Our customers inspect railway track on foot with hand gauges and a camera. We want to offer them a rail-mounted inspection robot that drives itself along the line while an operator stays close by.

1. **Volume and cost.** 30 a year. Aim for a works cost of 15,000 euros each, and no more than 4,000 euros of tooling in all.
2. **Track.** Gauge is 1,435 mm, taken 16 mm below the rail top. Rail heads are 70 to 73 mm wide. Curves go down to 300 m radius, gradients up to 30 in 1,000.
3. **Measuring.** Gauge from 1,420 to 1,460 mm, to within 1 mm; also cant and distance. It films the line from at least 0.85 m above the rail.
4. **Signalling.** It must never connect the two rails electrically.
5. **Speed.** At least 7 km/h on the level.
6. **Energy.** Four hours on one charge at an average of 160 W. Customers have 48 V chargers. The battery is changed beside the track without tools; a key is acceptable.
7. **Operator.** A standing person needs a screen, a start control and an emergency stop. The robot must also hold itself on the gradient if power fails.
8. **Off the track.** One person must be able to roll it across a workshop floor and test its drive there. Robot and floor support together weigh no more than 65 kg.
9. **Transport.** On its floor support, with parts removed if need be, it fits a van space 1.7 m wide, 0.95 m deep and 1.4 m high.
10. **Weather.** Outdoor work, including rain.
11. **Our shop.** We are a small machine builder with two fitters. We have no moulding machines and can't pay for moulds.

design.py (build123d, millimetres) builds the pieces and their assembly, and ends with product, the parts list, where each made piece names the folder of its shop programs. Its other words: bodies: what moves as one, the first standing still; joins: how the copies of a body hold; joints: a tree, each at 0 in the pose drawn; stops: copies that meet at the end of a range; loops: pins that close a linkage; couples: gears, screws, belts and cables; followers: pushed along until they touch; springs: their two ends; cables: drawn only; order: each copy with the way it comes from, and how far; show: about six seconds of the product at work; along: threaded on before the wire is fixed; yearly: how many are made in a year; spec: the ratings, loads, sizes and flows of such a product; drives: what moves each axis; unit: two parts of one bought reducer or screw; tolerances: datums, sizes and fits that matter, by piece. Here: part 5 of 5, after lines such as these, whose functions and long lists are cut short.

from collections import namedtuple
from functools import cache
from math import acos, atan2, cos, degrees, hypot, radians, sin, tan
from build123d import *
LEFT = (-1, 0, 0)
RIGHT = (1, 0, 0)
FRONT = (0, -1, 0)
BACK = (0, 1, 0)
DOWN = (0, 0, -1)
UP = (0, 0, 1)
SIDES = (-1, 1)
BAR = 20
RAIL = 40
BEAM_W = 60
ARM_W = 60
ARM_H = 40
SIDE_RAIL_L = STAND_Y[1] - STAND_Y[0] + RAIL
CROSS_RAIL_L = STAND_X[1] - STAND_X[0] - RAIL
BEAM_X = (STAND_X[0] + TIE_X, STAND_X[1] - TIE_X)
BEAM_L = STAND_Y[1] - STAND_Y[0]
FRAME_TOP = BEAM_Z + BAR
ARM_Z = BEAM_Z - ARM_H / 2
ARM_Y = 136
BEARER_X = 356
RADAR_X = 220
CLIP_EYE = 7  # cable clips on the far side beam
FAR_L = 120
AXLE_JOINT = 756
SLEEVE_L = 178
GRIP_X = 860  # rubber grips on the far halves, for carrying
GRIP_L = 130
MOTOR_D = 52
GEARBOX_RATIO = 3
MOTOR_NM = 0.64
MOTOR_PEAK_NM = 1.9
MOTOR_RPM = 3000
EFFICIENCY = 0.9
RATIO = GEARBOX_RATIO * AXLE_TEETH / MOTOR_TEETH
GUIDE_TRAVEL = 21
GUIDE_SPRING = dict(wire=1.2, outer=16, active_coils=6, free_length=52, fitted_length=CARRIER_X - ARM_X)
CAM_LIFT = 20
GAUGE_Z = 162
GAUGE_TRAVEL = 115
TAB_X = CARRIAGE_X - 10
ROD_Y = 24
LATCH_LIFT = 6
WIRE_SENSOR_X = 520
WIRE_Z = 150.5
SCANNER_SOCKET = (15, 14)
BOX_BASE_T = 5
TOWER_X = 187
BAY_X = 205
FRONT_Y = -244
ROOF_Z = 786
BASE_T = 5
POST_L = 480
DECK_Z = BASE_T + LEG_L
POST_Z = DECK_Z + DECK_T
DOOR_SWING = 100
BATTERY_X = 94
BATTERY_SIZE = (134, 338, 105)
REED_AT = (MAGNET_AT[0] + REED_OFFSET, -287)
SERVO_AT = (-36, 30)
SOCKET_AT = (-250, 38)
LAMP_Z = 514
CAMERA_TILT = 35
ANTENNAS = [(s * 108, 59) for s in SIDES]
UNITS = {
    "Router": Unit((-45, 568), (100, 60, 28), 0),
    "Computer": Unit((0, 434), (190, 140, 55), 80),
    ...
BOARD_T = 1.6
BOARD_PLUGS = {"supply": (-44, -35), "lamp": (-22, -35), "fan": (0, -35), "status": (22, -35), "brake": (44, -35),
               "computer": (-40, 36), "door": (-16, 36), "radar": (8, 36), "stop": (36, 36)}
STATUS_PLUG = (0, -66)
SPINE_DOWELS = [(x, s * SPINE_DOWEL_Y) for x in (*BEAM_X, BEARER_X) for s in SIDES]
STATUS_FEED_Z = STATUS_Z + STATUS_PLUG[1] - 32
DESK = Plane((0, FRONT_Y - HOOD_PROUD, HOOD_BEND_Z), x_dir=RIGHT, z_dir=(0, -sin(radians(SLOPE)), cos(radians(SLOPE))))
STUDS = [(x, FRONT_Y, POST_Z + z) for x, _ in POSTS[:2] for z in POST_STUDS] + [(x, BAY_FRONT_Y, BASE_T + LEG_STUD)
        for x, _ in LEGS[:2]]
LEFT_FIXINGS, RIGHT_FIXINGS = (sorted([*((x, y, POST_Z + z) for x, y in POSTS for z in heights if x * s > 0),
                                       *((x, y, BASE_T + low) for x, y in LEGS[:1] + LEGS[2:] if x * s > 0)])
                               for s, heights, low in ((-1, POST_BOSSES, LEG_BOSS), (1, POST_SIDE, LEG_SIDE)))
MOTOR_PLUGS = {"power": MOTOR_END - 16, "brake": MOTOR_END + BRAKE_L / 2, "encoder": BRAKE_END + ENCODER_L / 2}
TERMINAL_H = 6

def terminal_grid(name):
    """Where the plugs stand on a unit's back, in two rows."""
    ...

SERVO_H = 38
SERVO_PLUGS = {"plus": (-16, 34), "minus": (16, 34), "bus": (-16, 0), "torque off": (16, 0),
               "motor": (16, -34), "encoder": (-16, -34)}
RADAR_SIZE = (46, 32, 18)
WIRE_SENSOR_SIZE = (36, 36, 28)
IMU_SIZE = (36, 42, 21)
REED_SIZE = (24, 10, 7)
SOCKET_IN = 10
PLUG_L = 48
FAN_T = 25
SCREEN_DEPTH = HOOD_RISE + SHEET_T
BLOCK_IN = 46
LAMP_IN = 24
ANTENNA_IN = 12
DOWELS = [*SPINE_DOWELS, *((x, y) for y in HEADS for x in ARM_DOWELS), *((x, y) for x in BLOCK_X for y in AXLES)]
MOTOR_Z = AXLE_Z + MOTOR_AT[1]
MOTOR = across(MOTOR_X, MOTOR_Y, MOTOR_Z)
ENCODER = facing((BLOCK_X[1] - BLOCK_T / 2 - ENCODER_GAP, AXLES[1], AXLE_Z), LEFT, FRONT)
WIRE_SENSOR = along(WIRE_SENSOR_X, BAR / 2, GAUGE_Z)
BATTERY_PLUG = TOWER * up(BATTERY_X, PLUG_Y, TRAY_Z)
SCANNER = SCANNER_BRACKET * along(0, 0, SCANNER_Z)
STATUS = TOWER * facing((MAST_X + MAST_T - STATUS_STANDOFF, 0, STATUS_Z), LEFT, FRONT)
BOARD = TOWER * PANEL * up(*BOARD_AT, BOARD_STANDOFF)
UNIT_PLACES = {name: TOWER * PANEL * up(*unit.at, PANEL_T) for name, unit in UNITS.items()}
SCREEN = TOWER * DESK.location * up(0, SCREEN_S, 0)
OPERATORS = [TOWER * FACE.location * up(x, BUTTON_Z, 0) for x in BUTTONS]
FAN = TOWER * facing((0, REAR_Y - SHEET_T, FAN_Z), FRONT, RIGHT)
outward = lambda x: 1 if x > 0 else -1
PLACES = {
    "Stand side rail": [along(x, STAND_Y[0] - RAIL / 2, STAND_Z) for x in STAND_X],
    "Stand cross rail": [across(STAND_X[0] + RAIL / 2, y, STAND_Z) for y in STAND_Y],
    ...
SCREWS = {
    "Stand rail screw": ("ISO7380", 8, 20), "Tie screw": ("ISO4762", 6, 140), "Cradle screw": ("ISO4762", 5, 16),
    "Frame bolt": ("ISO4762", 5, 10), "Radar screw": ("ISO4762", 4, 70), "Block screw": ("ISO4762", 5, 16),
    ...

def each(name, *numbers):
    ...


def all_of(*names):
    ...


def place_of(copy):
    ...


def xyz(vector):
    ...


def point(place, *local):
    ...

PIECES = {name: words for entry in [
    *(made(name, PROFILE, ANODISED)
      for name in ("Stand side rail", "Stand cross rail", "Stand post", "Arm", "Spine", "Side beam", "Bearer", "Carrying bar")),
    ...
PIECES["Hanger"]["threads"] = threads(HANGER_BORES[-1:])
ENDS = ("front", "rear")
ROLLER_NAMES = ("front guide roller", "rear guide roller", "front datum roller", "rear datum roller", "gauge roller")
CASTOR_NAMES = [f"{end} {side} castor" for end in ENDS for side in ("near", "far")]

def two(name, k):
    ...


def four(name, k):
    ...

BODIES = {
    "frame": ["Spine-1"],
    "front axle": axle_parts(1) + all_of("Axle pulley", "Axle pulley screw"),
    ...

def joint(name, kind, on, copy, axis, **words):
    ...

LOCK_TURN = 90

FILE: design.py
JOINTS = [
    *(joint(f"{end} axle", "hinge", "frame", f"Near hub-{k}", RIGHT) for k, end in enumerate(ENDS, 1)),
    *(joint(f"{end} far roller", "hinge", f"{end} axle", f"Far hub-{k}", RIGHT) for k, end in enumerate(ENDS, 1)),
    joint("motor pulley", "hinge", "frame", "Motor pulley-1", RIGHT),
    joint("motor rotor", "hinge", "frame", "Motor rotor-1", RIGHT),
    *(joint(f"{end} guide", "slide", "frame", f"Carrier-{k}", LEFT, range=[0, GUIDE_TRAVEL]) for k, end in enumerate(ENDS, 1)),
    *(joint(f"{end} lever", "hinge", f"{end} guide", f"Release lever-{k}", FRONT, range=[0, 90],
            holds_by=[f"Lever washer-{k}", f"Release lever-{k}"]) for k, end in enumerate(ENDS, 1)),
    joint("gauge latch", "slide", "frame", "Plunger pin-1", UP, range=[0, LATCH_LIFT]),
    joint("gauge slide", "slide", "frame", "Guide carriage-1", RIGHT, range=[0, GAUGE_TRAVEL], after={"gauge latch": LATCH_LIFT}),
    *(joint(name, "hinge", on, f"Side roller-{k}", UP)
      for k, (name, on) in enumerate(zip(ROLLER_NAMES, ("front guide", "rear guide", "frame", "frame", "gauge slide")), 1)),
    joint("camera pan", "hinge", "frame", "Camera turret-1", UP, range=[-170, 170]),
    joint("camera tilt", "hinge", "camera pan", "Camera ball-1", LEFT, range=[-15 - CAMERA_TILT, 90 - CAMERA_TILT]),
    joint("door", "hinge", "frame", "Battery door-1", UP, range=[0, DOOR_SWING], after={"door lock": LOCK_TURN},
          holds_by=["Stay washer-1", "Door stay-1"]),
    joint("door lock", "hinge", "door", "Lock core-1", FRONT, range=[0, LOCK_TURN], holds_by=["Lock core-1", "Lock barrel-1"]),
    joint("door stay", "hinge", "door", "Door stay-1", UP),
    joint("battery", "slide", "frame", "Battery-1", FRONT, range=[0, 380], after={"door lock": LOCK_TURN, "door": DOOR_SWING},
          comes_out=True),
    *(joint(name, "hinge", "frame", f"Castor fork-{k}", UP) for k, name in enumerate(CASTOR_NAMES, 1)),
    *(joint(f"{name} wheel", "hinge", name, f"Castor wheel-{k}", BACK) for k, name in enumerate(CASTOR_NAMES, 1)),
]

LEFT_BOSSES = range(1, len(LEFT_FIXINGS) + 1)
RIGHT_BOSSES = range(len(LEFT_FIXINGS) + 1, len(PLACES["Shell boss"]) + 1)
BLOCK_NAMES = ["Bearing block-1", "Bearing block-2", "Drive block-1", "Bearing block-3"]


def pairs(first, second, how):
    return [[a, b, how] for a, b in zip(first, second * (len(first) // len(second)))]


JOINS = [
    *pairs(each("Cradle liner"), each("Cradle"), "glue"), *pairs(each("End cap"), 2 * each("Side beam") + 2 * each("Bearer"), "press"),
    *pairs(each("Tube cap"), each("Arm") + 2 * each("Spine"), "press"),
    *pairs(each("Bar cap"), 2 * each("Gauge bar") + 2 * each("Carrying bar"), "press"),
    *pairs(each("Axle bearing outer"), BLOCK_NAMES, "press"),
    *pairs(each("Dowel"), ["Spine-1"] * len(SPINE_DOWELS) + each("Arm", 1, 1, 2, 2) + BLOCK_NAMES + each("Gauge pad"), "press"),
    *pairs(each("Hub pin"), each("Near hub"), "press"), *pairs(each("Cable clip"), ["Side beam-2"], "press"),
    *pairs(all_of("Hub cap", "Axle plug"), all_of("Near hub", "Far axle"), "press"),
    *pairs(all_of("Near tyre", "Far tyre"), all_of("Near hub", "Far hub"), "glue"),  # flexible two-part epoxy on primed faces
    *pairs(each("Roller bush"), each("Far hub", 1, 1, 2, 2), "press"),
    *pairs(each("Axle grip"), each("Far axle"), "glue"),
    *pairs(each("Circlip"), each("Far axle", 1, 1, 2, 2), "snap"),
    *pairs(all_of("Axle half", "Far axle"), each("Axle sleeve"), "clamp"), ["Axle half-1", "Axle pulley-1", "clamp"],
    *(j for k in range(1, 6) for j in pairs(each("Side bearing outer", 2 * k - 1, 2 * k), each("Side roller", k), "press")),
    *(j for k in (1, 2) for j in pairs(four("Guide bush", k), each("Hanger", k), "press")),
    *pairs(each("Lever pin"), each("Release lever"), "press"),
    *pairs(each("Door pin"), ["Base plate-1", "Deck-1", "Battery door-1"], "press"),
    *pairs(each("Tray standoff"), ["Battery tray-1"], "press"), *pairs(each("Board standoff"), ["Electronics plate-1"], "press"),
    *pairs(each("Status standoff"), ["Sensor mast-1"], "press"),
    *pairs(each("Unit nut"), ["Electronics plate-1"], "press"), *pairs(each("Grille nut"), ["Rear cover-1"], "press"),
    # Inserts are melted in with a hot tip
    *pairs(each("Hood insert"), ["Console hood-1"], "press"), *pairs(each("Mouth insert"), ["Bay mouth-1"], "press"),
    *pairs(each("Boss insert"), each("Shell boss", *LEFT_BOSSES), "press"),
    *pairs(each("Shell boss", *LEFT_BOSSES), ["Left shell-1"], "glue"),  # solvent cement
    *pairs(each("Shell boss", *RIGHT_BOSSES), ["Right shell-1"], "glue"),
    *pairs(each("Panel collar"), ["Front panel-1"], "glue"),  # bonded collars leave the face unmarked
    *pairs(all_of("Front left seal", "Front right seal", "Door seal", "Hinge seal"), ["Front panel-1"], "glue"),
    ["Rear seal-1", "Rear cover-1", "glue"], ["Foot seal-1", "Left shell-1", "glue"], ["Stay washer-1", "Deck-1", "glue"],
    ["Strip window-1", "Left shell-1", "glue"],  # double-sided tape
    ["Socket cap-1", "Box socket-1", "press"], ["Door magnet-1", "Battery door-1", "glue"],
    ["Tray liner-1", "Battery tray-1", "glue"],
    *pairs(all_of("Grommet", "Sheet grommet"), ["Box cover-1", "Electronics plate-1", "Sensor mast-1"], "snap"),
]


# ---------------------------------------------------------------- order of assembly

def put(what, way=None, travel=40):
    step = {"put": [what] if isinstance(what, str) else what}
    return [{**step, "from": xyz(way), "travel": travel} if way else step]


def fit(name, *numbers, travel=None, way=1):
    """Copies that go in along their own axes, a step for each direction."""
    steps = {}
    for copy in each(name, *numbers):
        steps.setdefault(tuple(xyz(Plane(place_of(copy)).z_dir * way)), []).append(copy)
    return [step for axis, names in steps.items()
            for step in put(names, axis, travel or (SCREWS[name][2] + 3 if name in SCREWS else 15))]


def reach(copy, *path):
    """A copy that is handed in through the open tower."""
    return {"put": [copy], "path": [list(move) for move in path]}


def group(name, *steps):
    return [{"group": name, "steps": [step for some in steps for step in some]}]


def built(name, way, travel, *steps):
    """A group that is built aside and then put in place."""
    return group(name, *steps) + put("@" + name, way, travel)


def numbers(name, keep):
    return [k for k, place in enumerate(PLACES[name], 1) if keep(place.position)]


def side_roller(k):
    return built(f"side roller {k}", DOWN, 30, put(f"Side roller-{k}"),
                 *(put([f"Side bearing outer-{n}", f"Side bearing inner-{n}"], DOWN, 25) for n in (2 * k - 1, 2 * k)),
                 put(f"Roller spacer-{k}", UP, 10)) + fit("Roller screw", k)


def bearing(k, way, *more):
    """A block with its bearing and its dowel, which is slid onto the near axle from the side way."""
    return built(f"bearing {k}", way, 180, put(BLOCK_NAMES[k - 1]),
                 put([f"Axle bearing outer-{k}", f"Axle bearing inner-{k}"], way, 35),
                 fit("Dowel", len(DOWELS) - 4 + k, way=-1), *more)


def near_axle(k, *far_end):
    """Built on the bench and lifted onto its dowels; the collars are locked last."""
    return [*built(f"near axle {k}", DOWN, 100, put(f"Axle half-{k}"), *far_end, bearing(k, LEFT), put(f"Near hub-{k}", LEFT, 100),
                   put(f"Hub pin-{k}", UP, 60), put(f"Near tyre-{k}", LEFT, 100), put(f"Hub cap-{k}", LEFT, 35)),
            *fit("Block screw", 2 * k - 1, 2 * k, 2 * k + 3, 2 * k + 4), *fit("Collar screw", k, k + 2)]


def far_axle(k):
    inner, outer = 2 * k - 1, 2 * k
    return [*put(f"Axle sleeve-{k}", RIGHT, SLEEVE_L / 2 + 10),
            *built(f"far axle {k}", RIGHT, SLEEVE_L / 2 + 10, put(f"Far axle-{k}"),
                   put(f"Axle grip-{k}", LEFT, GRIP_X + GRIP_L - AXLE_JOINT + 10), put(f"Circlip-{inner}", RIGHT, 100),
                   put(f"Roller shim-{inner}", RIGHT, 100),
                   built(f"far roller {k}", RIGHT, FAR_L, put(f"Far hub-{k}"), fit("Roller bush", inner, outer, travel=55),
                         put(f"Far tyre-{k}", RIGHT, FAR_L + 10)),
                   fit("Roller shim", outer, travel=35), fit("Circlip", outer, travel=35), fit("Axle plug", k, travel=35)),
            *fit("Sleeve screw", *range(6 * k - 5, 6 * k + 1))]


def guide_head(k):
    fork_mouth = Vector(1, 0, -1).normalized()
    return built(f"guide head {k}", LEFT, 40, put(f"Hanger-{k}"), put(four("Guide bush", k), LEFT, 30),
                 put(two("Guide spring", k) + two("Upper spring", k), RIGHT, 20),
                 built(f"carrier {k}", RIGHT, 20, put(f"Carrier-{k}"), side_roller(k)), put(four("Guide bolt", k), LEFT, 65),
                 put(f"Eye bolt nut-{k}", DOWN, 40),
                 built(f"lever {k}", LEFT, 65, put(f"Release lever-{k}"), put(f"Eye bolt-{k}", fork_mouth, 40),
                       put(f"Lever washer-{k}", fork_mouth, 40), put(f"Lever pin-{k}", FRONT, 20)),
                 fit("Stop screw", k, travel=35), fit("Stop nut", k, travel=30)) + put(four("Hanger screw", k), LEFT, 25)


def beam(copy, x):
    return built(copy.lower(), UP, 30, put(copy),
                 put(each("Beam slot nut", *numbers("Beam slot nut", lambda p: abs(p.X - x) < BEAM_W / 2)), FRONT, BEAM_L + 20))


def post(copy):
    at = place_of(copy).position
    nuts = numbers("Post slot nut", lambda p: abs(p.X - at.X) < BAR and abs(p.Y - at.Y) < BAR)
    return built(copy.lower(), UP, 30, put(copy),
                 put(each("Post slot nut", *nuts), UP, POST_L + 20)) if nuts else put(copy, UP, 30)


def cross_rail(k):
    nuts = two("Castor slot nut", k) + each("Tie slot nut", 4 * k - 2, 4 * k - 1) + (each("Cradle slot nut") if k == 1 else [])
    return built(f"cross rail {k}", (FRONT, BACK)[k - 1], RAIL + 5, put(f"Stand cross rail-{k}"),
                 put(nuts, RIGHT, CROSS_RAIL_L + 30), fit("Stand rail screw", 2 * k - 1, 2 * k))


CHASSIS = [
    *put("Spine-1"), *fit("Dowel", *range(1, len(SPINE_DOWELS) + 1), way=-1),
    *beam("Side beam-1", BEAM_X[0]), *beam("Side beam-2", BEAM_X[1]), *beam("Bearer-1", BEARER_X),
    *(step for k in (1, 2) for step in built(f"arm {k}", DOWN, 50, put(f"Arm-{k}"), put(f"Arm plug-{k}", LEFT, 45),
                                             fit("Arm plug screw", 2 * k - 1, 2 * k), fit("Dowel", 2 * k + 5, 2 * k + 6, way=-1),
                                             fit("Radar", k, travel=25), fit("Radar screw", 2 * k - 1, 2 * k))),
    *fit("Frame bolt", travel=ARM_H + 10), *put(each("Cable clip"), BACK, BEAM_L), *fit("End cap"), *fit("Tube cap"),
    *put("Box base-1", UP, 20), *fit("Box base screw"), *put("Inertial unit-1", UP, 25), *fit("Inertial unit screw"),
    *fit("Box gasket", travel=30),
    *built("sensor box", UP, 60, put("Box cover-1"), fit("Box socket"), fit("Box socket nut"), fit("Socket cap"), fit("Grommet")),
    *fit("Box cover screw"),
    *put("Scanner bracket-1", UP, 20), *fit("Scanner foot screw"), *fit("Scanner", travel=25), *fit("Scanner screw"),
    *(step for k in (1, 2) for step in [*put(f"Datum post-{k}", DOWN, ARM_H + 5), *fit("Datum washer", k), *fit("Datum bolt", k),
                                        *side_roller(k + 2)]),
    *built("gauge bar", DOWN, 50, put("Gauge bar-1"), fit("Bar cap", 1, 2),
           put(["Guide rail-1", "Guide carriage-1"], DOWN, 20), fit("Guide rail screw"),
           built("probe", DOWN, 50, put("Slide plate-1"), put("Gauge bracket-1", RIGHT, 20), fit("Bracket screw"),
                 side_roller(5)), fit("Carriage screw"),
           built("spring rod", BACK, 40, put("Gauge rod-1"), put("Abutment-1", LEFT, 185),
                 put(["Gas spring body-1", "Gas spring rod-1"], LEFT, 15), put("Spring anchor-1", LEFT, 15),
                 put(["Plunger body-1", "Plunger pin-1"], UP, 25)),
           fit("Abutment washer"), fit("Abutment screw"), fit("Gauge nut", 3, 4), fit("Anchor screw"), fit("Rod screw"),
           put("Wire sensor-1", BACK, 30), fit("Wire sensor screw"), fit("Wire screw"), put(each("Gauge pad"), UP, 20),
           fit("Dowel", len(DOWELS) + 1, len(DOWELS) + 2, travel=30)),
    *fit("Gauge bolt", travel=90), *fit("Gauge nut", 1, 2),
]

AXLE_STEPS = [
    *near_axle(1, put("Axle pulley-1", RIGHT, 190), fit("Axle pulley screw", travel=60),
               bearing(3, RIGHT, put(all_of("Gearbox case", "Gearbox output", "Gearbox sun", "Motor stator", "Motor rotor",
                                            "Motor brake", "Motor encoder"), RIGHT, 55), fit("Motor screw"),
                       put("Motor pulley-1", LEFT, 25), fit("Motor pulley screw", travel=18)),
               [{"put": ["Belt-1"], "in_place": "wound"}],  # the endless belt is hung over the axle beforehand
               put("Nip guard-1", LEFT, 30), fit("Guard screw")),
    *near_axle(2, bearing(4, RIGHT, put(all_of("Axle encoder", "Axle encoder hub", "Encoder tether"), LEFT, 40),
                          fit("Encoder screw"))),
    *fit("Encoder hub screw"), *far_axle(1), *far_axle(2), *guide_head(1), *guide_head(2),
]

# The door is swung open while the pack goes in; here it is shifted aside
DOOR_ASIDE = dict.fromkeys(BODIES["door"] + BODIES["door stay"] + BODIES["door lock"], [0, -2 * BATTERY_SIZE[1], 0])
TOWER_STEPS = [
    *built("tower base", UP, 30, put("Base plate-1"), put("Door pin-1", DOWN, 20), *map(post, each("Leg")), fit("Leg screw"),
           built("tray", UP, 60, put("Battery tray-1"), fit("Tray standoff", way=-1), fit("Tray liner", travel=45),
                 put("Battery plug-1", UP, 45), fit("Battery plug screw")),
           built("bay mouth", UP, 140, put("Bay mouth-1"), fit("Mouth insert")), fit("Tray screw")),
    *fit("Base screw"),
    *put("Servo drive-1", UP, 50), *fit("Servo drive screw"),
    *built("door", UP, 140, put("Battery door-1"), put("Door magnet-1", BACK, 10),
           put(["Lock barrel-1", "Lock core-1"], FRONT, 30), fit("Lock nut", travel=25),
           fit("Lock cam"), fit("Lock screw"), put("Door stay-1", BACK, 20), put("Door pin-3", UP, 20)),
    *built("deck", UP, 30, put("Deck-1"), fit("Door switch"), fit("Door switch screw"), fit("Stay washer"),
           *map(post, each("Post")), fit("Post screw"), put("Pack guide-1", DOWN, 20), fit("Pack guide screw")),
    *fit("Deck screw"), *put("Door pin-2", UP, 20), *fit("Stay screw", travel=20), *fit("Stay nut"), *fit("Rubber mount"),
    *built("electronics", BACK, 20, put("Electronics plate-1"), fit("Board standoff", way=-1), fit("Sheet grommet", 1),
           fit("Unit nut"), put(all_of(*UNITS), BACK, 20), fit("Unit screw"),
           fit("Control board"), fit("Board screw")), *fit("Mount screw"),
    *built("mast", LEFT, 40, put("Sensor mast-1"), fit("Status standoff", way=-1), fit("Sheet grommet", 2), fit("Status board"),
           fit("Status screw")),
    *fit("Mast screw", 1, 2),
    *built("head plate", UP, 30, put("Head plate-1"), put(each("Strut"), UP, 20), fit("Strut screw")), *fit("Head plate screw"),
    *fit("Mast screw", 3, 4),
    *built("left shell", LEFT, 200, put("Left shell-1"), put(each("Shell boss", *LEFT_BOSSES), RIGHT, 20),
           fit("Boss insert"), put("Foot seal-1", RIGHT, 80), put("Strip window-1", LEFT, 10)),
    *(reach(f"Shell screw-{k}", (35, 0, 0), (0, -120 if y < 0 else BEAM_L, 0)) for k, (_, y, _) in enumerate(LEFT_FIXINGS, 1)),
    *built("right shell", RIGHT, 80, put("Right shell-1"), put(each("Shell boss", *RIGHT_BOSSES), LEFT, 80),
           put(["Tower socket-1", "Tower plug-1"], RIGHT, 20), fit("Tower socket screw")),
    *fit("Side washer"), *fit("Side screw"),
    *built("front panel", FRONT, 400, put("Front panel-1"), fit("Panel collar", travel=35),
           put(all_of("Front left seal", "Front right seal"), (0, 1, -1), 20), put(all_of("Door seal", "Hinge seal"), BACK, 10),
           built("console", DESK.z_dir, 30, put("Console hood-1"), fit("Hood insert", travel=8),
                 put("Console frame-1", -DESK.z_dir, 30)),
           fit("Hood slope screw"), fit("Hood front screw"), fit("Touchscreen", travel=30), fit("Screen clamp"),
           fit("Screen screw"),
           put(["Stop button-1", "Start button-1"], FRONT, 20), put(["Key switch-1", "Key cylinder-1"], FRONT, 20),
           put(each("Contact block"), BACK, 20),
           put(["Lamp body-1", "Lamp reflector-1", "Lamp lens-1"], FRONT, 30), fit("Lamp screw"),
           put(all_of("Camera base", "Camera turret", "Camera ball", "Camera window"), UP, 30), fit("Camera screw"),
           fit("Antenna"), fit("Antenna nut")),
    # The driver reaches these through the holes in the rear posts
    *(reach(f"Panel screw-{k}", (0, 150, 0), (-40 * outward(x), 0, 0), (0, BEAM_L, 0)) for k, (x, _, _) in enumerate(STUDS, 1)),
    *fit("Roof screw"),
    {"put": ["Battery-1"], "from": list(FRONT), "travel": 400, "aside": DOOR_ASIDE},
    *built("rear cover", BACK, 60, put("Rear cover-1"), fit("Grille nut"), put("Rear seal-1", FRONT, 20),
           fit("Fan", travel=30), fit("Filter"), fit("Grille"), fit("Fan screw")),
    *fit("Cover screw"),
    *built("carrying bar", UP, 40, put("Carrying bar-1"), fit("Bar cap", 3, 4)), *fit("Carrying bolt"), *fit("Carrying nut"),
]

STAND_STEPS = [
    *built("stand", DOWN, 200, put("Stand side rail-1"), cross_rail(1), cross_rail(2),
           put("Stand side rail-2", FRONT, SIDE_RAIL_L + 5),
           put(each("Tie slot nut", 1, 4), FRONT, 40), put(each("Tie slot nut", 5, 8), BACK, 40),
           put(each("Stand post"), UP, 20), put(each("Saddle"), UP, 20), fit("Tie screw"),
           *(put([f"Castor {part}-{k}" for part in ("stem", "fork", "wheel")], DOWN, 20) for k in range(1, 5)),
           put(each("Cradle"), UP, 20), fit("Cradle washer"), fit("Cradle screw"), put(each("Cradle liner"), UP, 45)),
    *fit("Wing washer"), *fit("Wing screw", travel=35),
]


# ---------------------------------------------------------------- cables

def cable(d, colour, *corners):
    """Runs straight between its corners, and turns each at a little over three diameters' radius."""
    corners = [Vector(c) for c in corners]
    ways = [(b - a).normalized() for a, b in zip(corners, corners[1:])]
    through = [(corners[0], ways[0])]
    for corner, before, after in zip(corners[1:], ways, ways[1:]):
        reach = 3.3 * d * tan(radians(before.get_angle(after)) / 2)
        through += [(corner - before * reach, before), (corner + after * reach, after)]
    through.append((corners[-1], ways[-1]))
    return {"d": d, "finish": f"{colour} rubber", "through": [["frame", xyz(p), xyz(way)] for p, way in through]}


def t(x, y, z):
    return Vector(TOWER_X + x, y, FRAME_TOP + z)


def plug(unit, name):
    if unit == "Control board":
        return Vector(point(BOARD, *BOARD_PLUGS[name], BOARD_T))
    return Vector(point(UNIT_PLACES[unit], *terminal_grid(unit)[name], UNITS[unit].size[2] + TERMINAL_H))


def back(p, lane):
    return Vector(p.X, lane, p.Z)


def patch(d, colour, a, b, lane):
    """Between two plugs that face the rear, in the plane y = lane."""
    return cable(d, colour, a, back(a, lane), back(b, lane), b)


def riser(d, colour, foot, p):
    """From a plug that faces up, through the deck, to one that faces the rear."""
    turn = p.Z if abs(p.X - foot.X) > 8 * d else foot.Z + 40
    return cable(d, colour, foot, Vector(foot.X, foot.Y, turn), back(p, foot.Y), p)


def servo_plug(name):
    return t(SERVO_AT[0] + SERVO_PLUGS[name][0], SERVO_AT[1] + SERVO_PLUGS[name][1], BASE_T + SERVO_H + TERMINAL_H)


def battery_pole(x):
    return Vector(point(BATTERY_PLUG, x, 12, 28))


def from_socket(pin, x, top, lane):
    """In through the right shell, up beside the battery and back over the deck to y = lane."""
    y, z = SOCKET_AT[0] + pin[0], SOCKET_AT[1] + pin[1]
    return [t(BAY_X - SOCKET_IN, y, z), t(x, y, z), t(x, y, top), t(x, lane, top)]


def to_drive(d, name, pin, top, lane):
    way, end = from_socket(pin, 171, top, lane), servo_plug(name)
    return cable(d, "black", *way, Vector(end.X, lane, way[-1].Z), Vector(end.X, end.Y, way[-1].Z - 40), end)


def to_unit(d, end, pin, x, top, lane):
    return cable(d, "grey", *from_socket(pin, x, top, lane), t(90, lane, top), back(end, lane), end)


def to_button(k, unit, name, lane):
    a, end = plug(unit, name), Vector(point(OPERATORS[k], 0, 0, -BLOCK_IN))
    return cable(4, "black", a, back(a, lane), Vector(end.X, lane, end.Z), end)


def to_roof(d, name, lane, x, y, z):
    a, high = plug("Router", name), ROOF_Z - 70
    return cable(d, "blue", a, back(a, lane), Vector(a.X, lane, FRAME_TOP + high - 40), t(x, y, high), t(x, y, z))


def clipped(y, rise):
    return back(CLIP_AT, y) + Vector(0, 0, rise)


CLIP_AT = Vector(point(place_of("Cable clip-1"), 0, 0, CLIP_EYE))
PLUG_OUT = [t(BAY_X + PLUG_L, SOCKET_AT[0], SOCKET_AT[1] + z) for z in (26, 13, 0, -13, -26)]
MOTOR_IN = {name: Vector(point(MOTOR, MOTOR_D / 2 + 4, 0, z)) for name, z in MOTOR_PLUGS.items()}
RADAR_IN = [Vector(RADAR_X + RADAR_SIZE[0] / 2, s * (ARM_Y + ARM_W / 2 + RADAR_SIZE[2] / 2), ARM_Z) for s in SIDES]
BOX_IN = Vector(point(PLACES["Box socket"][1], 0, 0, 8))
BOX_OUT = Vector(point(PLACES["Grommet"][0]))
IMU_IN = Vector(BEAM_X[1] - IMU_SIZE[0] / 2, BOX_OUT.Y - 6, FRAME_TOP + BOX_BASE_T + 17)
WIRE_IN = Vector(point(WIRE_SENSOR, 0, 0, WIRE_SENSOR_SIZE[2]))
ENCODER_IN = Vector(point(ENCODER, -36, 0, 14))
SCANNER_IN = Vector(point(SCANNER, 0, 0, -SCANNER_SOCKET[1]))
SLOT_Z = FRAME_TOP - 3
STATUS_IN = Vector(point(STATUS, *STATUS_PLUG, BOARD_T))
SCREEN_IN = Vector(point(SCREEN, 0, 0, -SCREEN_DEPTH))
LAMP_END = t(0, FRONT_Y + LAMP_IN, LAMP_Z)
REED_END = t(REED_AT[0], REED_AT[1] + REED_SIZE[1] / 2, DECK_Z - 4)
FAN_END = Vector(point(FAN, 36, 20, FAN_T))

# Supply rails
#   48 V: lithium pack 15 Ah. A 20 A fuse feeds the contactor and the servo drive (15 A peak), a 5 A fuse both converters.
#   24 V: converter, 2.5 A, 1.2 A drawn. Feeds the safety relay, the precharge relay, the contactor's coil and the control board.
#   12 V: converter, 8 A, 4.6 A drawn. Feeds the computer (and through it screen and inertial unit) and the router,
#         which feeds camera and scanner by PoE.
#    5 V: regulator on the control board, for its controller.
# Loads and inputs
#   Motor and its encoder: servo drive, two cables through the tower plug. Drive: CAN from the computer.
#   Key switch: enables both converters; with it off, contactor and brake have no supply.
#   Stop button and start button: safety relay, whose outputs drop the drive's torque-off inputs, the contactor and the
#         control board's brake output. It starts again only if the contactor's mirror contact shows that it has opened.
#   Precharge relay: fills the drive's capacitors through 47 ohm (1.2 A at most), and then closes the contactor.
#   Brake 24 V 0.3 A, headlamp 0.4 A, fan, status lights, radars and door switch: control board.
#   Scanner: PoE from the router, through the tower plug and along the far side beam's middle slot.
#   Inertial unit: 12 V and CAN from the computer, through the tower plug; axle encoder and draw-wire sensor: its inputs.
# Each cable ends on its socket; its plug and the ties in the tower are left out
CABLES = [
    riser(4.5, "red", battery_pole(-6), plug("Fuse holder", "in")),
    riser(3, "black", battery_pole(-18), plug("Converter 24 V", "minus")),
    cable(4.5, "black", battery_pole(6), battery_pole(6) + Vector(0, 0, 45), t(BATTERY_X + 6, 130, 88), t(-20, 130, 88),
          servo_plug("minus") + Vector(0, 0, 39), servo_plug("minus")),
    patch(4.5, "red", plug("Fuse holder", "drive"), plug("Contactor", "in"), -122),
    riser(4.5, "red", servo_plug("plus"), plug("Contactor", "out")),
    patch(3, "red", plug("Fuse holder", "converters"), plug("Converter 24 V", "plus"), -130),
    patch(3, "red", plug("Converter 24 V", "plus on"), plug("Converter 12 V", "plus"), -148),
    patch(3, "black", plug("Converter 24 V", "minus on"), plug("Converter 12 V", "minus"), -150),
    patch(5, "grey", plug("Converter 24 V", "board"), plug("Control board", "supply"), -120),
    patch(5, "grey", plug("Converter 24 V", "relay"), plug("Safety relay", "supply"), -76),
    patch(5, "grey", plug("Converter 12 V", "computer"), plug("Computer", "supply"), -120),
    patch(5, "grey", plug("Converter 12 V", "router"), plug("Router", "supply"), -140),
    patch(4, "grey", plug("Safety relay", "coil"), plug("Precharge relay", "coil"), -86),
    patch(3, "grey", plug("Precharge relay", "contactor"), plug("Contactor", "coil"), -96),
    patch(3, "red", plug("Contactor", "charge in"), plug("Precharge relay", "in"), -116),
    patch(3, "red", plug("Precharge relay", "out"), plug("Contactor", "charge out"), -92),
    patch(3, "yellow", plug("Contactor", "mirror"), plug("Safety relay", "feedback"), -90),
    riser(4, "yellow", servo_plug("torque off"), plug("Safety relay", "drive")),
    patch(4, "grey", plug("Safety relay", "board"), plug("Control board", "stop"), -88),
    patch(5, "blue", plug("Computer", "router"), plug("Router", "computer"), -124),
    patch(4, "black", plug("Computer", "board"), plug("Control board", "computer"), -128),
    riser(5, "purple", servo_plug("bus"), plug("Computer", "drive")),
    to_button(0, "Safety relay", "stop", -82), to_button(1, "Converter 24 V", "key", -124),
    to_button(2, "Safety relay", "start", -70),
    patch(3, "grey", plug("Converter 24 V", "key on"), plug("Converter 12 V", "key"), -150),
    to_roof(5, "camera", -142, 0, 0, ROOF_Z),
    *(to_roof(3, f"antenna {k}", lane, *p, ROOF_Z - ANTENNA_IN) for k, lane, p in zip((1, 2), (-122, -134), ANTENNAS)),
    cable(5, "black", plug("Computer", "screen"), back(plug("Computer", "screen"), -126), t(0, -126, 640),
          SCREEN_IN - DESK.z_dir * 30, SCREEN_IN),
    to_unit(5, plug("Router", "scanner"), (-7, 0), 177, POST_Z + 44, -104),
    cable(5, "black", PLUG_OUT[0] + Vector(0, 7, 0), PLUG_OUT[0] + Vector(40, 7, 0), Vector(580, -222, 280),
          Vector(BEAM_X[1], -205, 266), Vector(BEAM_X[1], -150, SLOT_Z), Vector(BEAM_X[1], 190, SLOT_Z),
          back(SCANNER_IN, 255), SCANNER_IN),
    patch(4, "grey", plug("Control board", "lamp"), LAMP_END, -146),
    patch(4, "grey", plug("Control board", "fan"), FAN_END, -72),
    cable(4, "grey", plug("Control board", "status"), back(plug("Control board", "status"), -108), t(-60, 0, STATUS_FEED_Z),
          t(-162, 0, STATUS_FEED_Z),
          STATUS_IN + Vector(-21, 0, 0), STATUS_IN),
    cable(3, "grey", plug("Control board", "door"), back(plug("Control board", "door"), -162), t(REED_AT[0], -162, 200),
          back(REED_END, -162), REED_END),
    to_drive(6, "motor", (-7, 12), POST_Z + 34, -118), to_drive(5, "encoder", (0, 0), POST_Z + 18, -122),
    to_unit(5, plug("Computer", "sensors"), (7, -12), 171, POST_Z + 12, -84),
    to_unit(4, plug("Control board", "brake"), (7, 14), 179, POST_Z + 3, -158),
    to_unit(4, plug("Control board", "radar"), (0, 14), 179, POST_Z + 23, -132),
    cable(5, "black", PLUG_OUT[0], PLUG_OUT[0] + Vector(38, 0, 0), Vector(478, -284, 258), Vector(425, -245, 222),
          Vector(400, -190, ARM_Z), Vector(340, RADAR_IN[0].Y, ARM_Z), RADAR_IN[0]),
    cable(6, "black", PLUG_OUT[1], PLUG_OUT[1] + Vector(60, 0, 0), BOX_IN - Vector(35, 0, 0), BOX_IN),
    cable(5, "black", PLUG_OUT[2], PLUG_OUT[2] + Vector(22, 0, 0), Vector(462, -60, 240), Vector(462, 60, 240),
          Vector(462, RADAR_IN[1].Y, ARM_Z), RADAR_IN[1]),
    *(cable(d, "black", start, Vector(x, start.Y, start.Z), Vector(x, y, MOTOR_Z), back(MOTOR_IN[name], y), MOTOR_IN[name])
      for d, name, start, x, y in ((7, "power", PLUG_OUT[4], 540, -112), (4, "brake", PLUG_OUT[3] + Vector(0, 6, 0), 528, -100),
                                   (5, "encoder", PLUG_OUT[3] - Vector(0, 6, 0), 516, -90))),
    cable(3, "grey", BOX_IN + Vector(15, 0, 0), BOX_IN + Vector(15, 0, 0) + Vector(IMU_IN.X - BOX_IN.X - 15, -4, 0)),
    cable(3.2, "#d0c9b2", IMU_IN, BOX_OUT + Vector(8, -1.7, 0), BOX_OUT - Vector(24, 1.7, 0), Vector(586, -235, 236),
          clipped(-195, -1.7), clipped(70, -1.7), clipped(70, GAUGE_Z - CLIP_AT.Z), back(WIRE_IN, 70), WIRE_IN),
    cable(3.2, "#d0c9b2", IMU_IN + Vector(0, 3.4, 0), BOX_OUT + Vector(8, 1.7, 0), BOX_OUT - Vector(20, -1.7, 0),
          Vector(591, -232, 241), clipped(-195, 1.7), clipped(240, 1.7), Vector(596, 300, 225),
          back(ENCODER_IN, 300), ENCODER_IN),
    {"d": 0.8, "finish": "stainless steel",
     "through": [["frame", [WIRE_SENSOR_X + WIRE_SENSOR_SIZE[0] / 2, ROD_Y, WIRE_Z], list(RIGHT)],
                 ["gauge slide", [TAB_X - 3, ROD_Y, WIRE_Z], list(RIGHT)]]},
]

product = {
    "name": "Rail inspection robot",
    "yearly": 30,
    "pieces": PIECES,
    "bodies": BODIES,
    "joins": JOINS,
    "joints": JOINTS,
    "stops": [*({"joint": f"{end} guide", "at": at, "between": pair} for k, end in enumerate(ENDS, 1)
                for at, pair in ((0, [f"Guide bolt-{4 * k}", f"Guide bush-{4 * k}"]),
                                 (GUIDE_TRAVEL, [f"Carrier-{k}", f"Stop screw-{k}"]))),
              *({"joint": f"{end} lever", "at": at, "between": [f"Release lever-{k}", f"Eye bolt-{k}"]}
                for k, end in enumerate(ENDS, 1) for at in (0, 90)),
              {"joint": "gauge slide", "at": 0, "between": ["Guide carriage-1", "Guide rail-1"]},
              {"joint": "gauge slide", "at": GAUGE_TRAVEL, "between": ["Gas spring rod-1", "Gas spring body-1"]},
              {"joint": "door", "at": 0, "between": ["Battery door-1", "Bay mouth-1"]},
              {"joint": "door", "at": DOOR_SWING, "between": ["Door stay-1", "Stay screw-1"]},
              {"joint": "battery", "at": 0, "between": ["Battery-1", "Battery plug-1"]}],
    "loops": [{"between": ["door stay", "frame"], "type": "slot", "at": point(place_of("Stay screw-1")), "axis": list(UP),
               "along": list(BACK)}],
    "couples": [{"follows": "motor pulley", "drive": "front axle", "between": ["Motor pulley-1", "Axle pulley-1"],
                 "belt": "Belt-1"},
                {"follows": "motor rotor", "drive": "motor pulley", "ratio": GEARBOX_RATIO,
                 "between": ["Gearbox sun-1", "Gearbox output-1"], "unit": True}],
    "followers": [{"joint": f"{end} guide", "between": [f"Release lever-{k}", f"Hanger-{k}"], "toward": -1}
                  for k, end in enumerate(ENDS, 1)],
    "springs": [{"copy": copy, "from": ["frame", point(place_of(copy))],
                 "to": [f"{end} guide", point(place_of(copy), 0, 0, GUIDE_SPRING["fitted_length"])]}
                for k, end in enumerate(ENDS, 1) for copy in two("Guide spring", k) + two("Upper spring", k)],
    "drives": [{"joint": "front axle", "by": ["Motor stator-1", "Motor rotor-1"],
                "rated": round(MOTOR_NM * RATIO * EFFICIENCY, 1), "peak": round(MOTOR_PEAK_NM * RATIO * EFFICIENCY, 1),
                "speed": round(6 * MOTOR_RPM / RATIO), "brake": True},
               {"joint": "camera pan", "by": ["Camera base-1", "Camera turret-1"], "rated": 0.3, "peak": 0.5, "speed": 60},
               {"joint": "camera tilt", "by": ["Camera turret-1", "Camera ball-1"], "rated": 0.2, "peak": 0.3, "speed": 40}],
    "tolerances": {"together": [[lower, upper] for lower in ("Spine", "Arm") for upper in ("Side beam", "Bearer")]},
    "cables": CABLES,
    "order": CHASSIS + AXLE_STEPS + TOWER_STEPS + STAND_STEPS,
    "show": [{"move": {"gauge latch": LATCH_LIFT, "front lever": 90, "rear lever": 90}, "seconds": 0.7},
             {"move": {"gauge slide": GAUGE_TRAVEL - 42, "front lever": 0, "rear lever": 0}, "seconds": 0.8},
             {"light": True, "seconds": 0.3},
             {"move": {"front axle": 720, "rear axle": 720, **dict.fromkeys(ROLLER_NAMES, 1600), "camera pan": -100,
                       "camera tilt": -40, "gauge slide": GAUGE_TRAVEL - 10}, "seconds": 2, "steady": True},
             {"move": {"front axle": 1800, "rear axle": 1800, **dict.fromkeys(ROLLER_NAMES, 4000), "camera pan": 80,
                       "camera tilt": 30, "gauge slide": GAUGE_TRAVEL - 50}, "seconds": 3, "steady": True}],
    "spec": {"grams": 58000, "volts": 48, "watts": 160, "run_hours": 4,
             "work": [{"drive": "front lever", "by": "finger", "out": "front guide", "travel": CAM_LIFT}]},
}
